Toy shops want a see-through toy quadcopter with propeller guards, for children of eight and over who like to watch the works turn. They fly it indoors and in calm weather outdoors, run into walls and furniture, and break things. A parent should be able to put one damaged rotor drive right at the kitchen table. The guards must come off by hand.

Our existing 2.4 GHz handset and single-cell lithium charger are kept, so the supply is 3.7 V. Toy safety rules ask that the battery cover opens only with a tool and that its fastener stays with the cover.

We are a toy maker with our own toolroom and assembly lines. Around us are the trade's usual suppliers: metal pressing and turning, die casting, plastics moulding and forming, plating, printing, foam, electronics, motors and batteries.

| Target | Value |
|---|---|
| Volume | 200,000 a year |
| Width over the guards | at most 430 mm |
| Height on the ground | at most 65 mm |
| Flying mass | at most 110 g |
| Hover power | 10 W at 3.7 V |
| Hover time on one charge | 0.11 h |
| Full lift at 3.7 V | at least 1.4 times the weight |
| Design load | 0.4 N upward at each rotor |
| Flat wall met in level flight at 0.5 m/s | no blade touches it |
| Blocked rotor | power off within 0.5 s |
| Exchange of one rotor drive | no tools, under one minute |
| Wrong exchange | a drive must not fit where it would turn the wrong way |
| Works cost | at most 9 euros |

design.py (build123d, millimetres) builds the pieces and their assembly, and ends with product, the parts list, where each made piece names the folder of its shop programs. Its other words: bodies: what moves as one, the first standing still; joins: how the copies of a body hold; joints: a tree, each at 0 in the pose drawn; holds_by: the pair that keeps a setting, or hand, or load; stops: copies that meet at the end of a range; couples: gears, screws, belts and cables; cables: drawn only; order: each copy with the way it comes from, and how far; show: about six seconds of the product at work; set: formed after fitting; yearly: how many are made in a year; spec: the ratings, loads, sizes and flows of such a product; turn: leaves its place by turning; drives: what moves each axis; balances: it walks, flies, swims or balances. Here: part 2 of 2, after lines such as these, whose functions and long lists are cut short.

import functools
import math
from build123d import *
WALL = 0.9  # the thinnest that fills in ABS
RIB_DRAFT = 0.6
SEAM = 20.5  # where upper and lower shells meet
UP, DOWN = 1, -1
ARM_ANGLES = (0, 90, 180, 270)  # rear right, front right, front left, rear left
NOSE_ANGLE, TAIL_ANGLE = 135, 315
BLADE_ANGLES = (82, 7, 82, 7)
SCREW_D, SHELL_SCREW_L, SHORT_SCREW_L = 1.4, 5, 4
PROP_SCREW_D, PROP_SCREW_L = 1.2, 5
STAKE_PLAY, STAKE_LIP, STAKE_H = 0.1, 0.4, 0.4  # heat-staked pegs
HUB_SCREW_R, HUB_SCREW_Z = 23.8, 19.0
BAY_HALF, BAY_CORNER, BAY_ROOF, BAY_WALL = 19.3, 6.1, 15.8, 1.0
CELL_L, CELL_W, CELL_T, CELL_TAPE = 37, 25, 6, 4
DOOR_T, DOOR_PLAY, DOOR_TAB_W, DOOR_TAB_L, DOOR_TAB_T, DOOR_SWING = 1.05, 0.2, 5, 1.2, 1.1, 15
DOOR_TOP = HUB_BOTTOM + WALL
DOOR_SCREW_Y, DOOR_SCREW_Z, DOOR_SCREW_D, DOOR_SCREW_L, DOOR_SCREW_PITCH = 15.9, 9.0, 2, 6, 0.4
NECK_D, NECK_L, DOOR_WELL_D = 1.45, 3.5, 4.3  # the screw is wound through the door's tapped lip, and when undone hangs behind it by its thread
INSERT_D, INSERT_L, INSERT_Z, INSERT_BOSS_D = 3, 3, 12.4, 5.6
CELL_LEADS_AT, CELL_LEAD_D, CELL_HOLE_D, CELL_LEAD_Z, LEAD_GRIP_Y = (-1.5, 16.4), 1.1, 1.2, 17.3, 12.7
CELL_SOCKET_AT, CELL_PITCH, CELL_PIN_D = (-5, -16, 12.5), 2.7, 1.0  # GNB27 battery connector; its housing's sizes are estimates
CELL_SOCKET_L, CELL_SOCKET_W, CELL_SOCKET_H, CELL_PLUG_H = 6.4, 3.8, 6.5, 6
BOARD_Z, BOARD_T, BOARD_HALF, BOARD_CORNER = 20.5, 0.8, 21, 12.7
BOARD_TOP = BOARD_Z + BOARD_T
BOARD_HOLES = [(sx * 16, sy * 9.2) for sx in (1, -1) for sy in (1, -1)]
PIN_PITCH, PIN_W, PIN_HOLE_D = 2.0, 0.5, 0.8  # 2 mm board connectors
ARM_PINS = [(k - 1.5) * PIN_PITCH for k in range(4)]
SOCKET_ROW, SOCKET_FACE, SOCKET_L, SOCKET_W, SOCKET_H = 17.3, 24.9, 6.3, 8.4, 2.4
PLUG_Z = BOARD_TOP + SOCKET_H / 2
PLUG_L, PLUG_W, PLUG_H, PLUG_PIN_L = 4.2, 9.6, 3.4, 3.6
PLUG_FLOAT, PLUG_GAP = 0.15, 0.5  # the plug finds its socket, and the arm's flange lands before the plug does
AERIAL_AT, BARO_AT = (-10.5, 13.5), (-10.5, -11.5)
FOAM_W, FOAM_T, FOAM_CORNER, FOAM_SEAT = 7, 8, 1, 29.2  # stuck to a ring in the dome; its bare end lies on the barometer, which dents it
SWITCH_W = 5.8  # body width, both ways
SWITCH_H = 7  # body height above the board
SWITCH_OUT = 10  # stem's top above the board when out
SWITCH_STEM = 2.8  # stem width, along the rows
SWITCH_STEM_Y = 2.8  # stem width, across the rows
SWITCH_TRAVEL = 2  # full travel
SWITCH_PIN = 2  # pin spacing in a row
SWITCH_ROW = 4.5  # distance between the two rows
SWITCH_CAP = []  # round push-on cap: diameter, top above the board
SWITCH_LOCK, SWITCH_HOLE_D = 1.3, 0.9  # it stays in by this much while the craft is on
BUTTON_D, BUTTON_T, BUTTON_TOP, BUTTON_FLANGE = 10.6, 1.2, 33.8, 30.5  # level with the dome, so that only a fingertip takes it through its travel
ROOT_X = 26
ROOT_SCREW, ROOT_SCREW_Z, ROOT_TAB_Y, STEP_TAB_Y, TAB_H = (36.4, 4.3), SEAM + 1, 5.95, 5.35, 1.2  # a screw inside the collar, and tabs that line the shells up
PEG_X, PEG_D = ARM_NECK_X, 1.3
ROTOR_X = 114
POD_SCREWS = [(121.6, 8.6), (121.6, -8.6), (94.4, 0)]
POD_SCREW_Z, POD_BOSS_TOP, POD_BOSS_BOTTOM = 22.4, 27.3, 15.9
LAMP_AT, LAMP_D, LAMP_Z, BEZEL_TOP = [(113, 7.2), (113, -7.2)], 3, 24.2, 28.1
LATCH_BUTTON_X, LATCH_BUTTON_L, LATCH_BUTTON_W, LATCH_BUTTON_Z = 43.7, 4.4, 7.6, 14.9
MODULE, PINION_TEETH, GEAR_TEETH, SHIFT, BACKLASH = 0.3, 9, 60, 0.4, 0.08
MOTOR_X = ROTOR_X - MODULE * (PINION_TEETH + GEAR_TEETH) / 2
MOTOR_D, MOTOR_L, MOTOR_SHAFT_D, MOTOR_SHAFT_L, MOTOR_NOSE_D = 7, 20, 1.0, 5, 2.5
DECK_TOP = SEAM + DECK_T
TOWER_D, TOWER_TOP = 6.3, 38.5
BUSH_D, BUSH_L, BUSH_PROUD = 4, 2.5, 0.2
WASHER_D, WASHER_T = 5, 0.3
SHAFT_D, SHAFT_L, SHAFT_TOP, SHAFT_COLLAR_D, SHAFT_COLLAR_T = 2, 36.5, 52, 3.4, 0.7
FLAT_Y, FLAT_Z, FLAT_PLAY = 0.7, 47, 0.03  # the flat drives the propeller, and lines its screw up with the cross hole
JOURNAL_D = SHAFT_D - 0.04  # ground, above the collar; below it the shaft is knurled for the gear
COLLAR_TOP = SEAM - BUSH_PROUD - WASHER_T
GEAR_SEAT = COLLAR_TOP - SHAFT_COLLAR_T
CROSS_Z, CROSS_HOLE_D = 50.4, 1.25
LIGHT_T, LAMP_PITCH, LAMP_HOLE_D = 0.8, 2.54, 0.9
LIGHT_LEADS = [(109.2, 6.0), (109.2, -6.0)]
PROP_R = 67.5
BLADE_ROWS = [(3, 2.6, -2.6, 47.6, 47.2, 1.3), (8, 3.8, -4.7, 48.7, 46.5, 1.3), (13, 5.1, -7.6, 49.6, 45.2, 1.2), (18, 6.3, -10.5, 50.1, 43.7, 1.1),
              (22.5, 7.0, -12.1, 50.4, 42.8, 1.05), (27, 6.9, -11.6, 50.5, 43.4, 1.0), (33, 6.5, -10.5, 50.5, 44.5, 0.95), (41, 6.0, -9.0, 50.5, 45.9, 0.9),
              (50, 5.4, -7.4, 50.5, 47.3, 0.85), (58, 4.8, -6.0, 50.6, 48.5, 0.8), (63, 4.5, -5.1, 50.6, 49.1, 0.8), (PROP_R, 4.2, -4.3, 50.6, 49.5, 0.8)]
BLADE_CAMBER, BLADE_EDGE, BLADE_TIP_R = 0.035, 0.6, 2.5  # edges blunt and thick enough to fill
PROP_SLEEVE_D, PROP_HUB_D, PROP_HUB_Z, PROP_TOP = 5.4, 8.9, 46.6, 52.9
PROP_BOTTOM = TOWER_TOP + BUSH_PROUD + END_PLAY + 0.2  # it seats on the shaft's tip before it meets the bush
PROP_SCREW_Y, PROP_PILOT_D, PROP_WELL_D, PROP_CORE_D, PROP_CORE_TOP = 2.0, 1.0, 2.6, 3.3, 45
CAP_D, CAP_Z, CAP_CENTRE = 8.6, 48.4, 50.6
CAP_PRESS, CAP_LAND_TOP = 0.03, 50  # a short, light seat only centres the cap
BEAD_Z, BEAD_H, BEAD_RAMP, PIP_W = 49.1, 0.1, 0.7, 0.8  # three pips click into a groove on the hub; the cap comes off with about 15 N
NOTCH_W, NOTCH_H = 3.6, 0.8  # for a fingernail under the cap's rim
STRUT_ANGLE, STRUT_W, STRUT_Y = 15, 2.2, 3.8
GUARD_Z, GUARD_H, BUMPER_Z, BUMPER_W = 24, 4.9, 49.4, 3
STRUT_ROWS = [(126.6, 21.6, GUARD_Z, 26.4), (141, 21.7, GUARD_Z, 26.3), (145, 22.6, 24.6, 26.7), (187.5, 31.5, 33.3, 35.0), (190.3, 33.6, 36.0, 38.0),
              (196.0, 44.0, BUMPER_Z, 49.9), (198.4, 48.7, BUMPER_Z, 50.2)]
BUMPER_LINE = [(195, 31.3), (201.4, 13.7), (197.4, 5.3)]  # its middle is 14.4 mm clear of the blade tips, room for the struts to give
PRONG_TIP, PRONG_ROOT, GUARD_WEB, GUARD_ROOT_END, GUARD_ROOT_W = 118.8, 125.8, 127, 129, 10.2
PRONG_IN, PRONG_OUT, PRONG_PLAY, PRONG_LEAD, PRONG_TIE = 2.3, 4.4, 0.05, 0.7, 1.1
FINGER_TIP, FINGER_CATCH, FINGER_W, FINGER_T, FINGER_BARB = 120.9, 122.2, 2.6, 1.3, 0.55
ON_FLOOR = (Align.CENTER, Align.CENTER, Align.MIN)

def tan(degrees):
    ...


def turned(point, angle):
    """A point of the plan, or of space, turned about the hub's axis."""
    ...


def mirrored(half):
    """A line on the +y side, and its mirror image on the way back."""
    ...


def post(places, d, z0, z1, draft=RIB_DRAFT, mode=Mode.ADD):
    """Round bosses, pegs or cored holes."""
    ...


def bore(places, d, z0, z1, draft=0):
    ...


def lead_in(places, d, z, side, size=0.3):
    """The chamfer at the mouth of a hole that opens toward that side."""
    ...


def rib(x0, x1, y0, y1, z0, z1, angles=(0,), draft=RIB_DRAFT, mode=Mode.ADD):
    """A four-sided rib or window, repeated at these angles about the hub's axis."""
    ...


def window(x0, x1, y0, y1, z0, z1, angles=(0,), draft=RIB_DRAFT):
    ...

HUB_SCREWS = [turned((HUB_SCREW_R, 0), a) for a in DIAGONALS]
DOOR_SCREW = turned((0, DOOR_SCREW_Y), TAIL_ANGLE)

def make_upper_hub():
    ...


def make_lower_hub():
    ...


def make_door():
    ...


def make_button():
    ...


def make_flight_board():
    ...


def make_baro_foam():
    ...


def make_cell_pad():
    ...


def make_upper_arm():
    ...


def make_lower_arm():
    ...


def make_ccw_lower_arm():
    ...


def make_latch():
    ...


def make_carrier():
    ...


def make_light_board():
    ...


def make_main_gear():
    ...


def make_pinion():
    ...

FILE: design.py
def shaft_profile(journal_r):
    """Half the shaft's section, for a journal of that radius."""
    bottom, r, collar_r = SHAFT_TOP - SHAFT_L, SHAFT_D / 2, SHAFT_COLLAR_D / 2
    return [(0, bottom), (r - 0.2, bottom), (r, bottom + 0.35), (r, GEAR_SEAT), (collar_r - 0.15, GEAR_SEAT), (collar_r, GEAR_SEAT + 0.15), (collar_r, COLLAR_TOP - 0.15),
            (collar_r - 0.15, COLLAR_TOP), (journal_r, COLLAR_TOP), (journal_r, SHAFT_TOP - 0.35), (r - 0.2, SHAFT_TOP), (0, SHAFT_TOP)]


def make_rotor_shaft():
    with BuildPart() as shaft:
        with BuildSketch(Plane.XZ):
            Polygon(*shaft_profile(JOURNAL_D / 2), align=None)
        revolve(axis=Axis.Z)
        with Locations(Location((0, 0, CROSS_Z), (90, 0, 0))):
            Cylinder(CROSS_HOLE_D / 2, 2 * SHAFT_D, mode=Mode.SUBTRACT)
        window(-SHAFT_D, SHAFT_D, FLAT_Y, SHAFT_D, FLAT_Z, SHAFT_TOP + 1, draft=0)
    return shaft.part


def camber_line(row, lift=0.0, belly=0.0):
    """Leading edge, middle and trailing edge of a blade's section."""
    r, lead_y, trail_y, lead_z, trail_z, _ = row
    return [(r, lead_y, lead_z + lift), (r, (lead_y + trail_y) / 2, (lead_z + trail_z) / 2 + BLADE_CAMBER * (lead_y - trail_y) + belly), (r, trail_y, trail_z + lift)]


@functools.cache
def blade():
    sections = []
    for row in BLADE_ROWS:
        back, face = (camber_line(row, s * BLADE_EDGE / 2, s * row[5] / 2) for s in (1, -1))
        sections.append(Face(Wire([Edge.make_three_point_arc(*back), Edge.make_line(back[2], face[2]), Edge.make_three_point_arc(*face[::-1]), Edge.make_line(face[0], back[0])])))
    _, lead_y, trail_y, *_ = BLADE_ROWS[-1]
    with BuildPart() as body:
        loft(sections)
        with BuildSketch(Plane.XY.offset(PROP_HUB_Z)) as corners:
            with Locations((PROP_R - BLADE_TIP_R, 0)):
                Rectangle(5, 20, align=(Align.MIN, Align.CENTER))
            with Locations((PROP_R - 5.1, (lead_y + trail_y) / 2)):
                RectangleRounded(10, lead_y - trail_y + 1, BLADE_TIP_R, mode=Mode.SUBTRACT)
        extrude(amount=8, mode=Mode.SUBTRACT)
    return body.part


def cross_hole():
    """The pilot hole of the propeller's screw, with the well for its head on the +y side."""
    with BuildPart() as hole:
        with Locations(Location((0, 0, CROSS_Z), (-90, 0, 0))):
            Cylinder(PROP_PILOT_D / 2, 12)
        with Locations(Location((0, PROP_SCREW_Y, CROSS_Z), (-90, 0, 0))):
            Cylinder(PROP_WELL_D / 2, 4, align=ON_FLOOR)
    return hole.part


def cap_bead(r):
    """A low ring that stands in from a wall of that radius, with a ramp on both sides."""
    with BuildPart() as bead:
        with BuildSketch(Plane.XZ):
            Polygon((r - BEAD_H, BEAD_Z), (r + BEAD_H, BEAD_Z - BEAD_RAMP), (r + BEAD_H, BEAD_Z + BEAD_RAMP), align=None)
        revolve(axis=Axis.Z)
    return bead.part


def shaft_socket():
    """The propeller's blind bore, with a ramp that leads onto the shaft's flat."""
    flat, start = FLAT_Y + FLAT_PLAY, FLAT_Z + 0.3
    with BuildPart() as socket:
        post([(0, 0)], SHAFT_D, PROP_BOTTOM, SHAFT_TOP, 0)
        with BuildSketch(Plane.YZ):
            Polygon((SHAFT_D / 2 + 0.1, start), (SHAFT_D / 2 + 0.1, SHAFT_TOP), (flat, SHAFT_TOP), (flat, start + 0.7), align=None)
        extrude(amount=SHAFT_D, both=True, mode=Mode.SUBTRACT)
    return socket.part


def propeller(one_blade):
    boss_r = CAP_D / 2 - WALL + CAP_PRESS / 2
    with BuildPart() as rotor:
        add([one_blade.rotate(Axis.Z, a) for a in (0, 180)])
        bore([(0, 0)], PROP_HUB_D - 0.1, CAP_Z, PROP_TOP)  # the cap's seat
        with BuildSketch(Plane.XZ):
            Polygon((0, PROP_BOTTOM), (PROP_SLEEVE_D / 2 - 0.15, PROP_BOTTOM), (PROP_SLEEVE_D / 2, PROP_HUB_Z - 0.8), (PROP_HUB_D / 2, PROP_HUB_Z), (PROP_HUB_D / 2, CAP_Z),
                    (boss_r, CAP_Z), (boss_r, CAP_LAND_TOP), (boss_r - 0.5, CAP_CENTRE + 1.1), (1.9, PROP_TOP), (0, PROP_TOP), align=None)
        revolve(axis=Axis.Z)
        add(cap_bead(CAP_D / 2 - WALL), mode=Mode.SUBTRACT)
        window(-NOTCH_W / 2, NOTCH_W / 2, boss_r + 0.05, PROP_HUB_D, CAP_Z + 0.1, CAP_Z - NOTCH_H, (0, 180))
        add(shaft_socket(), mode=Mode.SUBTRACT)
        bore([(0, 0)], PROP_CORE_D, PROP_BOTTOM, PROP_CORE_TOP, RIB_DRAFT)
        lead_in([(0, 0)], SHAFT_D, PROP_CORE_TOP, DOWN, 0.5)
        add(cross_hole(), mode=Mode.SUBTRACT)
    return rotor.part


def make_ccw_propeller():
    return propeller(blade())


def make_cw_propeller():
    with BuildPart() as mirrored_blade:
        mirror(blade(), about=Plane.XZ)
    return propeller(mirrored_blade.part)


def make_cap():
    with BuildPart() as pips:
        rib(1, CAP_D, -PIP_W / 2, PIP_W / 2, CAP_Z, CAP_CENTRE, (0, 120, 240))
        add(cap_bead(CAP_D / 2 - WALL), mode=Mode.INTERSECT)
    with BuildPart() as cap:
        for r, mode in ((CAP_D / 2, Mode.ADD), (CAP_D / 2 - WALL, Mode.SUBTRACT)):
            with BuildSketch(Plane.XZ):
                with BuildLine():
                    Polyline((0, CAP_CENTRE + r), (0, CAP_Z), (r + 0.04 * (mode == Mode.ADD), CAP_Z), (r, CAP_CENTRE))
                    RadiusArc((0, CAP_CENTRE + r), (r, CAP_CENTRE), r)
                make_face()
            revolve(axis=Axis.Z, mode=mode)
        add(pips.part)
        lead_in([(0, 0)], CAP_D - 2 * WALL, CAP_Z, DOWN, 0.2)
    return cap.part


# ---- Guard
def strut_section(row, way):
    x, bottom, widest, top = row
    y, half = way * (STRUT_Y + (x - STRUT_ROWS[0][0]) * tan(STRUT_ANGLE)), STRUT_W / 2
    edge = [(half - 0.5, bottom), (half - 0.1, bottom + 0.45), (half, widest), (half - 0.08, top - 0.35), (half - 0.5, top)]
    return Face(Wire.make_polygon([(x, y + dy, z) for dy, z in edge] + [(x, y - dy, z) for dy, z in reversed(edge)]))


def make_guard():
    top, bottom, over_board = GUARD_Z + GUARD_H / 2, GUARD_Z - GUARD_H / 2, DECK_TOP + LIGHT_T + STAKE_H + 0.1
    root = [(GUARD_ROOT_END, GUARD_ROOT_W / 2), (PRONG_ROOT, GUARD_ROOT_W / 2), (PRONG_ROOT, PRONG_OUT), (PRONG_TIP + PRONG_LEAD + 0.2, PRONG_OUT), (PRONG_TIP, PRONG_OUT - PRONG_LEAD)]
    with BuildPart() as guard:
        with BuildSketch(Plane.XY.offset(GUARD_Z)):
            Polygon(*mirrored(root), align=None)
            Polygon(*mirrored([(GUARD_WEB, PRONG_IN), (PRONG_TIP + PRONG_TIE, PRONG_IN)]), align=None, mode=Mode.SUBTRACT)
        extrude(amount=GUARD_H / 2, both=True, taper=RIB_DRAFT)
        with BuildSketch(Plane.XZ):  # lead-ins above and below; the tips pass over the light board and its stakes
            Polygon((PRONG_TIP - 0.1, top - PRONG_LEAD - 0.1), (PRONG_TIP + PRONG_LEAD + 0.1, top + 0.1), (PRONG_TIP - 0.1, top + 0.1), align=None)
            Polygon((PRONG_TIP - 1, bottom - 0.1), (FINGER_CATCH, bottom - 0.1), (FINGER_CATCH - 1.6, over_board), (PRONG_TIP - 1, over_board), align=None)
        extrude(amount=GUARD_ROOT_W, both=True, mode=Mode.SUBTRACT)
        with BuildSketch(Plane.XZ) as finger:
            Polygon((GUARD_WEB + 0.5, top), (FINGER_CATCH, top), (FINGER_CATCH - 0.3, top + FINGER_BARB), (FINGER_CATCH - 0.5, top + FINGER_BARB), (FINGER_TIP, top - 0.1),
                    (FINGER_TIP, top - FINGER_T), (GUARD_WEB + 0.5, top - FINGER_T), align=None)
        extrude(amount=FINGER_W / 2, both=True)
        for way in (1, -1):
            loft([strut_section(row, way) for row in STRUT_ROWS], ruled=True)
        with BuildPart() as bumper:
            with BuildLine(Plane.XY.offset(BUMPER_Z)) as line:
                FilletPolyline(*mirrored(BUMPER_LINE), radius=4)
            with BuildSketch(Plane(line.line @ 0, x_dir=(0, 0, 1), z_dir=line.line % 0)):
                RectangleRounded(BUMPER_W, BUMPER_W, 1.1)
            sweep(path=line.line)
            fillet([edge for k in (0, -1) for edge in bumper.faces().sort_by(Axis.Y)[k].edges()], 0.9)
    return guard.part


# ---- Bought parts
def make_screw(d, length):
    with BuildPart() as screw:
        with BuildSketch(Plane.XZ):
            Polygon((0, -length), (0.09 * d, -length), (d / 2, 0.8 * d - length), (d / 2, 0), (0.95 * d, 0), (0.95 * d, 0.48 * d), (0.65 * d, 0.82 * d), (0, 0.82 * d), align=None)
        revolve(axis=Axis.Z)
        with BuildSketch(Plane.XY.offset(0.82 * d)):
            for angle in (0, 90):
                Rectangle(d, 0.22 * d, rotation=angle)
        extrude(amount=-0.45 * d, mode=Mode.SUBTRACT)
    return screw.part


def make_door_screw():
    """A pan-head machine screw with a neck between head and thread."""
    r, neck = DOOR_SCREW_D / 2, NECK_D / 2
    with BuildPart() as screw:
        with BuildSketch(Plane.XZ):
            Polygon((0, -DOOR_SCREW_L), (r - 0.25, -DOOR_SCREW_L), (r, 0.25 - DOOR_SCREW_L), (r, -NECK_L), (neck, -NECK_L), (neck, 0), (1.75, 0), (1.75, 0.7), (1.2, 1.3), (0, 1.3), align=None)
        revolve(axis=Axis.Z)
        with BuildSketch(Plane.XY.offset(1.3)):
            for angle in (0, 90):
                Rectangle(2, 0.45, rotation=angle)
        extrude(amount=-0.9, mode=Mode.SUBTRACT)
    return screw.part


def make_insert():
    with BuildPart() as insert:
        post([(0, 0)], INSERT_D, 0, -INSERT_L, 0)
        bore([(0, 0)], DOOR_SCREW_D, 0, -INSERT_L)
    return insert.part


def make_motor_can():
    """Shaft down, with its front face on z = 0."""
    with BuildPart() as can:
        Cylinder(MOTOR_D / 2, MOTOR_L, align=ON_FLOOR)
        fillet(can.edges().filter_by(GeomType.CIRCLE), 0.4)
        post([(0, 0)], MOTOR_NOSE_D, 0, -0.5, 0)
        bore([(0, 0)], MOTOR_D - 1, MOTOR_L, MOTOR_L - 0.4)
        bore([(0, 0)], MOTOR_SHAFT_D + 0.06, -0.5, MOTOR_L - 2)
    return can.part


def make_motor_shaft():
    with BuildPart() as shaft:
        post([(0, 0)], MOTOR_SHAFT_D, -MOTOR_SHAFT_L, MOTOR_L - 3, 0)
        chamfer(shaft.edges().sort_by(Axis.Z)[0], 0.1)
    return shaft.part


def make_bush():
    with BuildPart() as bush:
        Cylinder(BUSH_D / 2, BUSH_L, align=ON_FLOOR)
        chamfer(bush.edges().filter_by(GeomType.CIRCLE), 0.15)
        bore([(0, 0)], SHAFT_D, 0, BUSH_L)
    return bush.part


def make_thrust_washer():
    with BuildPart() as washer:
        Cylinder(WASHER_D / 2, WASHER_T, align=ON_FLOOR)
        bore([(0, 0)], SHAFT_D + 0.2, 0, WASHER_T)
    return washer.part


def make_lamp():
    """A 3 mm LED with its flange on z = 0."""
    with BuildPart() as lamp:
        post([(0, 0)], LAMP_D, 0, 5.2, 0)
        fillet(lamp.edges().sort_by(Axis.Z)[-1], 1.4)
        post([(0, 0)], LAMP_D + 0.8, 0, 1, 0)
        post([(s * LAMP_PITCH / 2, 0) for s in (1, -1)], LAMP_HOLE_D - 0.1, 0, DECK_TOP - 0.5 - LAMP_Z, 0)
    return lamp.part


def make_arm_plug():
    front, nose = ROOT_X + WALL + PLUG_FLOAT, SOCKET_FACE + PLUG_GAP
    with BuildPart() as plug:
        rib(front, front + PLUG_L, -PLUG_W / 2, PLUG_W / 2, PLUG_Z - PLUG_H / 2, PLUG_Z + PLUG_H / 2, draft=0)
        rib(front, front + PLUG_L, -0.5, 0.5, PLUG_Z, PLUG_Z - PLUG_H / 2 - 0.7, draft=0)  # turned over, this rib keeps the arm from closing
        rib(nose, front, -SOCKET_W / 2, SOCKET_W / 2, PLUG_Z - SOCKET_H / 2, PLUG_Z + SOCKET_H / 2, draft=0)
        with BuildSketch(Plane.YZ.offset(nose)):
            with Locations(*[(y, PLUG_Z) for y in ARM_PINS]):
                Rectangle(PIN_W, PIN_W)
        extrude(amount=-PLUG_PIN_L)
    return plug.part


def make_arm_socket():
    with BuildPart() as socket:
        rib(SOCKET_FACE - SOCKET_L, SOCKET_FACE, -SOCKET_W / 2, SOCKET_W / 2, BOARD_TOP, BOARD_TOP + SOCKET_H, draft=0)
        with BuildSketch(Plane.YZ.offset(SOCKET_FACE)):
            with Locations(*[(y, PLUG_Z) for y in ARM_PINS]):
                Rectangle(PIN_W + 0.04, PIN_W + 0.04)
        extrude(amount=-PLUG_PIN_L - 0.8, mode=Mode.SUBTRACT)
        with Locations(*[Location((SOCKET_FACE, y, PLUG_Z), (0, -90, 0)) for y in ARM_PINS]):  # funnels
            Cone(0.8, 0.2, 0.6, align=ON_FLOOR, mode=Mode.SUBTRACT)
        for y in ARM_PINS:
            rib(SOCKET_ROW, SOCKET_FACE - SOCKET_L, y - PIN_W / 2, y + PIN_W / 2, PLUG_Z - PIN_W / 2, PLUG_Z + PIN_W / 2, draft=0)
        post([(SOCKET_ROW, y) for y in ARM_PINS], PIN_HOLE_D - 0.1, PLUG_Z + PIN_W / 2, BOARD_Z - 1.2, 0)
    return socket.part


def keyed_outline(inset, z):
    """The battery connector's section: round at the minus pole and square at the plus pole, so that it goes in one way only."""
    with BuildSketch(Plane.XY.offset(z)) as outline:
        Rectangle(CELL_SOCKET_L - 2 * inset, CELL_SOCKET_W - 2 * inset)
        fillet(outline.vertices().group_by(Axis.X)[0], 1.7 - inset)
    return outline.sketch


def make_cell_socket():
    """On the end of the board's lead, which enters at z = 0."""
    with BuildPart() as socket:
        extrude(keyed_outline(0, -CELL_SOCKET_H), amount=CELL_SOCKET_H)
        extrude(keyed_outline(0.5, -CELL_SOCKET_H), amount=4.3, mode=Mode.SUBTRACT)
        post([(s * CELL_PITCH / 2, 0) for s in (1, -1)], CELL_PIN_D, 0, 0.7 - CELL_SOCKET_H, 0)
    return socket.part


def make_cell_plug():
    with BuildPart() as plug:
        extrude(keyed_outline(0, -CELL_SOCKET_H), amount=-CELL_PLUG_H)
        extrude(keyed_outline(0.48, -CELL_SOCKET_H), amount=4.2)
        bore([(s * CELL_PITCH / 2, 0) for s in (1, -1)], CELL_PIN_D, 0, -CELL_SOCKET_H)
        with Locations(*[(0, s * CELL_SOCKET_W / 2, -CELL_SOCKET_H - z) for s in (1, -1) for z in (1.5, 3, 4.5)]):  # finger grooves
            Box(CELL_SOCKET_L, 0.6, 0.7, mode=Mode.SUBTRACT)
    return plug.part


def make_cell():
    with BuildPart() as cell:
        rib(-CELL_L / 2, CELL_L / 2 - CELL_TAPE, -CELL_W / 2, CELL_W / 2, 0, CELL_T, draft=0)
        fillet(cell.edges().filter_by(Axis.X), 1.8)
        rib(CELL_L / 2 - CELL_TAPE, CELL_L / 2, -CELL_W / 2 + 2, CELL_W / 2 - 2, 0.6, CELL_T - 0.6, draft=0)  # the taped protection board
    return cell.part


def make_switch_body():
    with BuildPart() as body:
        with Locations((0, 0, SWITCH_H / 2)):
            Box(SWITCH_W, SWITCH_W, SWITCH_H)
        chamfer(body.faces().sort_by(Axis.Z)[-1].edges(), 0.3)
        with Locations(*[(0, s * SWITCH_W / 2, SWITCH_H * 0.4) for s in (-1, 1)]):
            Box(SWITCH_W * 0.4, 0.4, 1.4, mode=Mode.SUBTRACT)  # windows where the housing snaps on its base
        with Locations((0, 0, SWITCH_H)):
            Box(SWITCH_STEM + 0.2, SWITCH_STEM_Y + 0.2, 3, mode=Mode.SUBTRACT)
        with Locations((0, 0, SWITCH_H - 0.7)):  # room for the stem's foot, which the lip above holds in
            Box(SWITCH_STEM + 1.2, SWITCH_STEM_Y + 1.2, SWITCH_TRAVEL + 1.2, align=(Align.CENTER, Align.CENTER, Align.MAX), mode=Mode.SUBTRACT)
        with GridLocations(SWITCH_PIN, SWITCH_ROW, 3, 2):
            with Locations((0, 0, -1.25)):
                Box(0.6, 0.3, 4.5)
    return body.part


def make_switch_stem():
    with BuildPart() as stem:
        with Locations((0, 0, SWITCH_H - 1.75)):
            Box(SWITCH_STEM + 1, SWITCH_STEM_Y + 1, 1, align=(Align.CENTER, Align.CENTER, Align.MIN))  # foot, held under the lip
            Box(SWITCH_STEM, SWITCH_STEM_Y, SWITCH_OUT - SWITCH_H + 1.75, align=(Align.CENTER, Align.CENTER, Align.MIN))
        chamfer(stem.faces().sort_by(Axis.Z)[-1].edges(), 0.3)
        for d, top in SWITCH_CAP:
            with Locations((0, 0, SWITCH_H + SWITCH_TRAVEL + 0.2)):
                Cylinder(d / 2, top - SWITCH_H - SWITCH_TRAVEL - 0.2, align=(Align.CENTER, Align.CENTER, Align.MIN))
            fillet(stem.edges().sort_by(Axis.Z)[-1], 0.5)
    return stem.part


if __name__ == "__main__":
    arms = [Rot(0, 0, a) for a in ARM_ANGLES]
    axes = [arm * Pos(ROTOR_X, 0, 0) for arm in arms]
    motors = [arm * Pos(MOTOR_X, 0, 0) for arm in arms]
    rotors = [Pos(axis.position) * Rot(0, 0, a) for axis, a in zip(axes, BLADE_ANGLES)]
    tail, over = Rot(0, 0, TAIL_ANGLE), Rot(180, 0, 0)
    connector = tail * Pos(*CELL_SOCKET_AT) * over * Rot(0, -90, 0)
    upper_arm, cw_lower_arm, ccw_lower_arm = make_upper_arm(), make_lower_arm(), make_ccw_lower_arm()
    latch, carrier, guard = make_latch(), make_carrier(), make_guard()
    main_gear, pinion, rotor_shaft, cap = make_main_gear(), make_pinion(), make_rotor_shaft(), make_cap()
    cw_propeller, ccw_propeller, light_board, lamp = make_cw_propeller(), make_ccw_propeller(), make_light_board(), make_lamp()
    motor_can, motor_shaft, bush, washer = make_motor_can(), make_motor_shaft(), make_bush(), make_thrust_washer()
    arm_plug, arm_socket = make_arm_plug(), make_arm_socket()
    shell_screw, short_screw, prop_screw = make_screw(SCREW_D, SHELL_SCREW_L), make_screw(SCREW_D, SHORT_SCREW_L), make_screw(PROP_SCREW_D, PROP_SCREW_L)
    assembly = Compound(children=[
        Location() * make_lower_hub(),  # Lower hub shell-1
        Location() * make_upper_hub(),  # Upper hub shell-1
        tail * make_door(),  # Battery door-1
        Location() * make_button(),  # Power button-1
        Pos(0, 0, BOARD_Z) * make_flight_board(),  # Flight board-1
        Pos(*BARO_AT, FOAM_SEAT - FOAM_T) * make_baro_foam(),  # Barometer foam-1
        Pos(0, 0, BOARD_TOP) * make_switch_body(),  # Switch body-1
        Pos(0, 0, BOARD_TOP) * make_switch_stem(),  # Switch knob-1
        *[arm * arm_socket for arm in arms],  # Arm socket
        connector * make_cell_socket(),  # Cell socket-1
        connector * make_cell_plug(),  # Cell plug-1
        tail * Pos(0, 0, BAY_ROOF - CELL_T) * make_cell(),  # Cell-1
        tail * Pos(0, 0, DOOR_TOP) * make_cell_pad(),  # Cell pad-1
        *[arm * cw_lower_arm for arm in arms[::2]],  # Lower arm shell
        *[arm * ccw_lower_arm for arm in arms[1::2]],  # Anticlockwise lower arm shell
        *[arm * upper_arm for arm in arms],  # Upper arm shell
        *[arm * latch for arm in arms],  # Arm latch
        *[arm * arm_plug for arm in arms],  # Arm plug
        *[arm * carrier for arm in arms],  # Carrier
        *[arm * Pos(0, 0, DECK_TOP) * light_board for arm in arms],  # Light board
        *[arm * Pos(*at, LAMP_Z) * lamp for arm in arms[1:3] for at in LAMP_AT],  # Nose lamp
        *[arm * Pos(*at, LAMP_Z) * lamp for arm in arms[::3] for at in LAMP_AT],  # Tail lamp
        *[motor * Pos(0, 0, DECK_TOP) * motor_can for motor in motors],  # Motor can
        *[motor * Pos(0, 0, DECK_TOP) * motor_shaft for motor in motors],  # Motor shaft
        *[motor * pinion for motor in motors],  # Pinion
        *[axis * Rot(0, 0, 180 / GEAR_TEETH) * main_gear for axis in axes],  # Main gear
        *[axis * Pos(0, 0, z) * bush for axis in axes for z in (SEAM - BUSH_PROUD, TOWER_TOP + BUSH_PROUD - BUSH_L)],  # Bush
        *[axis * Pos(0, 0, COLLAR_TOP) * washer for axis in axes],  # Thrust washer
        *[rotor * rotor_shaft for rotor in rotors],  # Rotor shaft
        *[rotor * cw_propeller for rotor in rotors[::2]],  # Clockwise propeller
        *[rotor * ccw_propeller for rotor in rotors[1::2]],  # Anticlockwise propeller
        *[rotor * cap for rotor in rotors],  # Cap
        *[arm * guard for arm in arms],  # Guard
        *[rotor * Location((0, PROP_SCREW_Y, CROSS_Z), (-90, 0, 0)) * prop_screw for rotor in rotors],  # Propeller screw
        *[arm * Pos(*at, POD_SCREW_Z) * shell_screw for arm in arms for at in POD_SCREWS],  # Shell screw
        *[Pos(*at, HUB_SCREW_Z) * over * shell_screw for at in HUB_SCREWS],  # Shell screw
        *[arm * Pos(*ROOT_SCREW, ROOT_SCREW_Z) * short_screw for arm in arms],  # Root screw
        Pos(*DOOR_SCREW, INSERT_Z) * over * make_insert(),  # Door insert-1
        Pos(*DOOR_SCREW, DOOR_SCREW_Z) * over * make_door_screw(),  # Door screw-1
        *[Pos(*at, BOARD_TOP) * short_screw for at in BOARD_HOLES],  # Board screw
    ])


def made(folder, material, finish):
    return {"folder": folder, "material": material, "finish": finish}


def bought(name, material, finish, grams):
    return {"bought": name, "material": material, "finish": finish, "grams": grams}


def put(copies, way=None, travel=0):
    step = {"put": [copies] if isinstance(copies, str) else list(copies)}
    return {**step, "from": way, "travel": travel} if way else step


def cable(d, finish, angle, *stops):
    """A lead through (point, direction) or bare points, turned about the hub's axis."""
    points = [stop[0] if len(stop) == 2 else stop for stop in stops]
    ways = [stop[1] if len(stop) == 2 else tuple((Vector(points[k + 1]) - Vector(points[k])).normalized() + (Vector(points[k]) - Vector(points[k - 1])).normalized())
            for k, stop in enumerate(stops)]
    return {"d": d, "finish": finish, "through": [["frame", turned(p, angle), turned(tuple(Vector(w).normalized()), angle)] for p, w in zip(points, ways)]}


ABOVE, BELOW, OUT = [0, 0, 1], [0, 0, -1], [1, 0, 0]
ARMS = {k + 1: angle for k, angle in enumerate(ARM_ANGLES)}
ROTORS = {1: "rear right", 2: "front right", 3: "front left", 4: "rear left"}
PROPELLERS = {1: "Clockwise propeller-1", 2: "Anticlockwise propeller-1", 3: "Clockwise propeller-2", 4: "Anticlockwise propeller-2"}
LOWER_ARMS = {1: "Lower arm shell-1", 2: "Anticlockwise lower arm shell-1", 3: "Lower arm shell-2", 4: "Anticlockwise lower arm shell-2"}
SPIN = {1: BELOW, 2: ABOVE, 3: BELOW, 4: ABOVE}
LAMPS = {k: [f"{colour} lamp-{n}", f"{colour} lamp-{n + 1}"] for k, colour, n in ((1, "Tail", 1), (2, "Nose", 1), (3, "Nose", 3), (4, "Tail", 3))}
PLUG_BACK = ROOT_X + WALL + PLUG_FLOAT + PLUG_L
LEAD_D, MOTOR_LEAD_D = 0.6, 0.7  # 30 and 28 AWG; the cell's are 24 AWG
PAST_SCREW = -0.7  # the leads swing aside at the root's screw


def motor_lead(s, finish, angle):
    top = DECK_TOP + MOTOR_L
    return cable(MOTOR_LEAD_D, finish, angle, ((PLUG_BACK, s * ARM_PINS[2], PLUG_Z), OUT), ((ROOT_SCREW[0], s * 0.9 + PAST_SCREW, PLUG_Z), OUT), ((LATCH_BUTTON_X, s * 0.9, PLUG_Z), OUT),
                 (56, s * 2.0, PLUG_Z), (PEG_X, s * 2.4, PLUG_Z), ((POD_SCREWS[2][0], s * 3.05, PLUG_Z), OUT), (97.4, s * 1.7, 23.0), ((MOTOR_X - 4.3, s * 0.5, 27), ABOVE),
                 ((MOTOR_X - 4.35, s * 0.45, top - 1.35), ABOVE), ((MOTOR_X - 2.2, s * 0.45, top + 0.8), OUT), ((MOTOR_X - 0.25, s * 0.45, top - 0.4), (0.44, 0, -0.9)))


def light_lead(s, finish, angle):
    x, y = LIGHT_LEADS[0]
    return cable(LEAD_D, finish, angle, ((PLUG_BACK, s * ARM_PINS[3], PLUG_Z), OUT), ((ROOT_SCREW[0], s * 2.0 + PAST_SCREW, PLUG_Z - 0.3), OUT),
                 ((LATCH_BUTTON_X, s * 2.0, PLUG_Z - 0.6), OUT), (56, s * 3.0, PLUG_Z - 0.6),
                 (PEG_X, s * 3.4, PLUG_Z - 0.6), ((POD_SCREWS[2][0], s * 3.75, PLUG_Z - 0.6), OUT), (98, s * 3.7, 22.2), (101, s * 4.6, 23.0), (MOTOR_X, s * 5.5, 23.8),
                 ((x - 2.2, s * y, DECK_TOP + LIGHT_T + 2.2), OUT), ((x, s * y, DECK_TOP + LIGHT_T), BELOW))


def cell_lead(s, finish):
    """From the cell to its plug; s is 1 for plus."""
    x, y, z = CELL_SOCKET_AT[0] + CELL_SOCKET_H + CELL_PLUG_H, CELL_SOCKET_AT[1], CELL_SOCKET_AT[2] - s * CELL_PITCH / 2
    return cable(CELL_LEAD_D, finish, TAIL_ANGLE, ((16.4, 2 - CELL_W / 2, z), (0, -1, 0)), ((11.2, y, z), (-1, 0, 0)), ((x, y, z), (-1, 0, 0)))


def board_lead(s, finish):
    """From the board across the top of the cell to the socket. With the cell out it hangs 25 mm clear of the belly, where fingers part the connector."""
    x, (end, y, z) = CELL_LEADS_AT[0] - s * CELL_PITCH / 2, CELL_SOCKET_AT
    z, drop = z - s * CELL_PITCH / 2, -12 - s * 0.9
    return cable(CELL_LEAD_D, finish, TAIL_ANGLE, ((x, CELL_LEADS_AT[1], BOARD_Z), BELOW), ((x, LEAD_GRIP_Y + 0.3, CELL_LEAD_Z), (0, -1, 0)), (x - 1.5, 8.6, CELL_LEAD_Z),
                 (drop + 2.5, -0.5, CELL_LEAD_Z), ((drop, -9, CELL_LEAD_Z), (0, -1, 0)), (drop + 0.8, -13.8, 15.6 - s * 0.4), (drop + 3.6, y, z + 0.7), ((end, y, z), OUT))


def arm_steps(k):
    """Builds arm k on the bench."""
    return {"group": f"arm {k}", "steps": [
        {"group": f"shaft {k}", "steps": [put(f"Rotor shaft-{k}"), put(f"Main gear-{k}", BELOW, 8), put(f"Thrust washer-{k}", ABOVE, 35)]},
        {"group": f"motor {k}", "steps": [put([f"Motor can-{k}", f"Motor shaft-{k}"]), put(f"Pinion-{k}", BELOW, 6)]},
        {"group": f"light {k}", "steps": [put(f"Light board-{k}"), put(LAMPS[k], ABOVE, 5)]},
        {"group": f"drive {k}", "steps": [put(f"Carrier-{k}"), put(f"Bush-{2 * k - 1}", BELOW, 5), put(f"Bush-{2 * k}", ABOVE, 5), put(f"@shaft {k}", BELOW, 35),
                                          put(f"@motor {k}", ABOVE, 25), put(f"@light {k}", ABOVE, 35)]},
        put(LOWER_ARMS[k]), put(f"Arm latch-{k}", ABOVE, 10), put(f"Arm plug-{k}", ABOVE, 6), put(f"@drive {k}", ABOVE, 12),  # gripped by the shaft's tip, the rest hangs on its collar
        put(f"Upper arm shell-{k}", ABOVE, 36), put([f"Root screw-{k}", *[f"Shell screw-{3 * k - n}" for n in range(3)]], ABOVE, 12)]}


def spin(*turns):
    return {f"{ROTORS[k]} rotor": 360 * t for k, t in zip(ARMS, turns)}


MOTOR = "coreless brushed motor 720, can 7 x 20, shaft 1 x 5, 3.7 V, 1.4 A, 48000 rpm"
CELL = "lithium polymer pouch cell 602535, 3.7 V, 0.45 Ah, 25C, with two leads and a protection board that has its own thermistor"
SWITCH = "PCB latching push switch 5.8 x 5.8, self-locking"
product = {
    "name": "Clear toy quadcopter with geared rotors and guards",
    "yearly": 200000,
    "pieces": {
        "Lower hub shell": made("lower_hub", "ABS", "clear"),
        "Upper hub shell": made("upper_hub", "ABS", "clear"),
        "Battery door": made("door", "ABS", "clear"),
        "Power button": made("button", "ABS", "#f5953a plastic"),
        "Flight board": made("flight_board", "FR4", "white"),
        "Barometer foam": made("baro_foam", "foam", "light grey foam"),
        "Cell pad": made("cell_pad", "foam", "light grey foam"),
        "Lower arm shell": {**made("lower_arm", "ABS", "clear"), "set": True},
        "Anticlockwise lower arm shell": {**made("ccw_lower_arm", "ABS", "clear"), "set": True},
        "Upper arm shell": made("upper_arm", "ABS", "clear"),
        "Arm latch": made("latch", "acetal (POM)", "#8a2a38 plastic"),
        "Carrier": {**made("carrier", "ABS", "white plastic"), "set": True},
        "Light board": made("light_board", "FR4", "white"),
        "Pinion": made("pinion", "PA6", "white plastic"),
        "Main gear": made("main_gear", "acetal (POM)", "white plastic"),
        "Rotor shaft": made("rotor_shaft", "stainless steel 304", "stainless steel"),
        "Clockwise propeller": made("cw_propeller", "PP", "#dcdcdc plastic"),
        "Anticlockwise propeller": made("ccw_propeller", "PP", "#dcdcdc plastic"),
        "Cap": made("cap", "ABS", "chrome"),
        "Guard": made("guard", "PP", "#fbe01e plastic"),
        "Switch body": bought(SWITCH, "pa66", "black plastic", 0.4),

        "Switch knob": bought(SWITCH, "pom", "white plastic", 0.05),
        "Arm socket": bought("pin socket 1x4, 2 mm pitch, angled, gilt bronze contacts, 3 A a pole", "pa6", "black plastic", 0.2),
        "Arm plug": bought("crimp plug 1x4 with gilt pins, 2 mm pitch, polarised, 3 A a pole", "pa6", "white plastic", 0.2),
        "Cell socket": bought("cable socket GNB27 on a 50 mm lead, 2 poles of 1 mm at 2.7 mm pitch, keyed, 9 A", "pa6", "white plastic", 0.2),
        "Cell": bought(CELL, "cell in aluminium foil", "aluminium", 10.5),
        "Cell plug": bought("battery plug GNB27, 2 poles, straight, keyed, 9 A", "pa6", "white plastic", 0.2),
        "Nose lamp": bought("LED 3 mm red, 2 V 10 mA, legs clipped", "epoxy", "#c01828 plastic", 0.06),
        "Tail lamp": bought("LED 3 mm green, 2.1 V 10 mA, smoked, legs clipped", "epoxy", "#4a524e plastic", 0.06),
        "Motor can": bought(MOTOR, "steel, nickel plated", "nickel", 3.31),
        "Motor shaft": bought(MOTOR, "stainless steel", "steel", 0.18),
        "Bush": bought("sintered bronze bush 2 x 4 x 2.5, oil filled", "sintered bronze", "bronze", 0.16),
        "Thrust washer": bought("ptfe washer M2, 2.2 x 5 x 0.3", "ptfe", "white plastic", 0.01),
        "Shell screw": {"bought": f"TAPPING {SCREW_D}x{SHELL_SCREW_L}"},
        "Door insert": {"bought": f"INSERT M{DOOR_SCREW_D}x{INSERT_L}"},
        "Door screw": {"bought": f"captive pan head screw M{DOOR_SCREW_D} x {DOOR_SCREW_L}, necked, cross recess", "material": "steel", "finish": "zinc steel", "grams": 0.18,
                       "threads": [{"male": True, "d": DOOR_SCREW_D, "pitch": DOOR_SCREW_PITCH, "from": [0, 0, -NECK_L], "to": [0, 0, -DOOR_SCREW_L]}]},
        "Root screw": {"bought": f"TAPPING {SCREW_D}x{SHORT_SCREW_L}"},
        "Board screw": {"bought": f"TAPPING {SCREW_D}x{SHORT_SCREW_L}"},
        "Propeller screw": {"bought": f"TAPPING {PROP_SCREW_D}x{PROP_SCREW_L}"},
    },
    "bodies": {  # the washer floats between collar and bush, and is listed with what moves it
        "frame": ["Lower hub shell-1"],
        **{f"rotor {k}": [f"Rotor shaft-{k}", f"Main gear-{k}", f"Thrust washer-{k}", PROPELLERS[k], f"Propeller screw-{k}", f"Cap-{k}"] for k in ARMS},
        **{f"armature {k}": [f"Motor shaft-{k}", f"Pinion-{k}"] for k in ARMS},
        "button": ["Power button-1", "Switch knob-1"],
    },
    "joins": [
        ["Switch body-1", "Flight board-1", "solder"], ["Power button-1", "Switch knob-1", "rests"], ["Door insert-1", "Lower hub shell-1", "press"], ["Battery door-1", "Lower hub shell-1", "snap"],
        ["Barometer foam-1", "Upper hub shell-1", "glue"], ["Cell pad-1", "Battery door-1", "glue"],  # both foams are self-adhesive on that one face
        ["Cell plug-1", "Cell socket-1", "press"],  # held by its sprung contacts, and pulled by hand for charging
        # Bushes and motor each sit on a shoulder and are shut in from the other side; the gear sits on a knurl; the cap has its pips.
        # The pinion is on the motor's plain shaft, as is usual: it slips at about 14 mN m, and the motor stalls at 3.
        *[join for k in ARMS for join in (
            [f"Arm socket-{k}", "Flight board-1", "solder"], [f"Arm latch-{k}", LOWER_ARMS[k], "stake"], [f"Arm latch-{k}", "Lower hub shell-1", "snap"],
            [f"Bush-{2 * k - 1}", f"Carrier-{k}", "press"], [f"Bush-{2 * k}", f"Carrier-{k}", "press"], [f"Motor can-{k}", f"Carrier-{k}", "press"],
            [f"Light board-{k}", f"Carrier-{k}", "stake"], *[[lamp_name, f"Light board-{k}", "solder"] for lamp_name in LAMPS[k]],
            [f"Pinion-{k}", f"Motor shaft-{k}", "press"], [f"Main gear-{k}", f"Rotor shaft-{k}", "press"], [f"Cap-{k}", PROPELLERS[k], "press"],
            [f"Guard-{k}", f"Upper arm shell-{k}", "snap"])],
    ],
    "joints": [
        *[{"name": f"{ROTORS[k]} rotor", "type": "hinge", "on": "frame", "moves": f"rotor {k}", "at": turned((ROTOR_X, 0, TOWER_TOP), a), "axis": SPIN[k]} for k, a in ARMS.items()],
        *[{"name": f"{ROTORS[k]} motor", "type": "hinge", "on": "frame", "moves": f"armature {k}", "at": turned((MOTOR_X, 0, DECK_TOP), a), "axis": SPIN[k]} for k, a in ARMS.items()],
        {"name": "power", "type": "slide", "on": "frame", "moves": "button", "at": [0, 0, BUTTON_FLANGE], "axis": BELOW, "range": [0, SWITCH_TRAVEL],
         "holds_by": ["Switch knob-1", "Switch body-1"]},
    ],
    "stops": [{"joint": "power", "at": SWITCH_TRAVEL, "between": ["Switch knob-1", "Switch body-1"]}],  # the upper stop is inside the switch
    "couples": [{"follows": f"{ROTORS[k]} motor", "drive": f"{ROTORS[k]} rotor", "ratio": -GEAR_TEETH / PINION_TEETH, "between": [f"Pinion-{k}", f"Main gear-{k}"]} for k in ARMS],
    # The motor gives 0.74 mN m an ampere above its idle current: through 60 : 9 at 85 %, over 3.5 mN m at 1 A and 5 mN m at 1.4 A.
    # Hover takes 4200 rpm, 2.6 mN m and 0.73 A. Full throttle is 5200 rpm and 0.37 N a rotor at 3.7 V, 1.55 times the weight in all, and 5400 rpm at 3.85 V.
    "drives": [{"joint": f"{ROTORS[k]} rotor", "by": [f"Motor can-{k}", f"Motor shaft-{k}"], "rated": 0.0035, "peak": 0.005, "speed": 32400, "brake": False} for k in ARMS],
    "balances": True,  # it flies, steadied by its gyro; at rest it stands on four feet
    # Rails: BAT, 3.7 V from the cell through its plug, the board's lead and J5, to the main switch Q6 (35 A), whose gate the latching button SW1 pulls down;
    #        VBAT, behind Q6, for motors and lamps: 4.5 A at full thrust, 5.7 A in a climb, 7.5 A with one rotor blocked (plug 9 A, cell 11 A);
    #        +3V0, 3.0 V and 40 mA from BAT through U4, which runs only while VBAT is up, for controller U1, gyro U2, radio U3 and barometer U5.
    # Motors 1 to 4: Q1 to Q4 (5 A each) with flyback diodes D1 to D4 and shunts R21 to R24, poles 2 and 3 of J1 to J4, the arm's plug and two leads; 1.4 A each at most when running.
    # A blocked motor (0.9 ohm, and 0.3 in cell, leads and switches) draws 3.1 A, or 3.5 A from a full cell. Each shunt has an analogue input of its own: the controller
    # ramps the start, and cuts all four gates when one motor takes over 2 A for 0.1 s, in which its winding warms by about 6 K and the plug's poles (3 A without end) by less than 1 K.
    # Lamps: Q5, poles 1 and 4 of the same plugs, and two leads to each light board, 20 mA an arm.
    # Gyro and barometer lie on the board's I2C bus; the aerial is a 30 mm wire. There are no brakes or encoders.
    # Stop: the button opens Q6 and so cuts motors and logic, whatever the controller does. The firmware, which is not part of this design, also drops the four gates on a
    # stick command, a blocked rotor, a steep tilt, a lost signal or a low cell; resistors hold them off. The cell's protection board is the fuse against a short.
    # A motor's direction is set by its leads, and the key under the root lets an arm into the two collars of its own diagonal only.
    "cables": [
        *[motor_lead(s, f"{colour} plastic", a) for k, a in ARMS.items() for s, colour in zip((-1, 1), ("red", "blue") if k % 2 else ("white", "black"))],
        *[light_lead(s, f"{colour} plastic", a) for a in ARM_ANGLES for s, colour in ((-1, "white"), (1, "light grey"))],
        *[lead(s, f"{colour} plastic") for lead in (cell_lead, board_lead) for s, colour in ((1, "red"), (-1, "black"))],
        cable(LEAD_D, "white plastic", 0, ((*AERIAL_AT, BOARD_TOP), ABOVE), ((AERIAL_AT[0] + 5, AERIAL_AT[1], 28), OUT), ((AERIAL_AT[0] + 25, AERIAL_AT[1], 28), OUT)),
    ],
    "order": [
        put("Lower hub shell-1"), put("Door insert-1", BELOW, 10),
        {"group": "board", "steps": [put("Flight board-1"), put(["Switch body-1", "Switch knob-1"], ABOVE, 6), put([f"Arm socket-{k}" for k in ARMS], ABOVE, 6)]},
        put("@board", ABOVE, 12), put([f"Board screw-{k}" for k in ARMS], ABOVE, 8),
        {"group": "dome", "steps": [put("Upper hub shell-1"), put(["Power button-1", "Barometer foam-1"], BELOW, 16)]}, put("@dome", ABOVE, 16),  # closed upside down
        put([f"Shell screw-{12 + k}" for k in ARMS], BELOW, 20),
        *[step for k, a in ARMS.items() for step in (arm_steps(k), put(f"@arm {k}", turned(OUT, a), 22))],
        put(PROPELLERS.values(), ABOVE, 18),
        *[put(f"Propeller screw-{k}", turned((0, 1, 0), a), 8) for k, a in zip(ARMS, BLADE_ANGLES)],
        put([f"Cap-{k}" for k in ARMS], ABOVE, 8),
        *[put(f"Guard-{k}", turned(OUT, a), 12) for k, a in ARMS.items()],
        {"group": "connector", "steps": [put("Cell socket-1"), put("Cell plug-1", turned(OUT, TAIL_ANGLE), 6)]},  # mated outside the bay, on the two leads
        put("@connector", BELOW, 12), put("Cell-1", BELOW, 12),
        {"group": "door", "steps": [put("Battery door-1"), put("Cell pad-1", ABOVE, 5)]},
        {"put": ["@door"], "turn": {"at": turned((0, -BAY_HALF, DOOR_TOP), TAIL_ANGLE), "axis": turned(OUT, TAIL_ANGLE), "angle": -DOOR_SWING},
         "path": [turned((0, 2, -2 * tan(DOOR_SWING)), TAIL_ANGLE), [0, 0, -8]]},
        put("Door screw-1", BELOW, 10),
    ],
    "show": [{"move": {"power": SWITCH_TRAVEL}, "seconds": 0.3}, {"light": True, "seconds": 0.3}, {"move": {"power": SWITCH_LOCK}, "seconds": 0.2}, {"move": spin(1, 1, 1, 1), "seconds": 1.2},
             {"move": spin(6, 6, 6, 6), "seconds": 2, "steady": True}, {"move": spin(12, 10, 12, 10), "seconds": 2, "steady": True}],
    "spec": {
        "grams": 98,
        "size": [405, 405, 55], "volts": 3.7, "watts": 10, "run_hours": 0.11,
        "loads": [{"on": PROPELLERS[k], "newtons": 0.4, "way": ABOVE, "at": turned((ROTOR_X, 0, PROP_HUB_Z), a)} for k, a in ARMS.items()],
    },
}
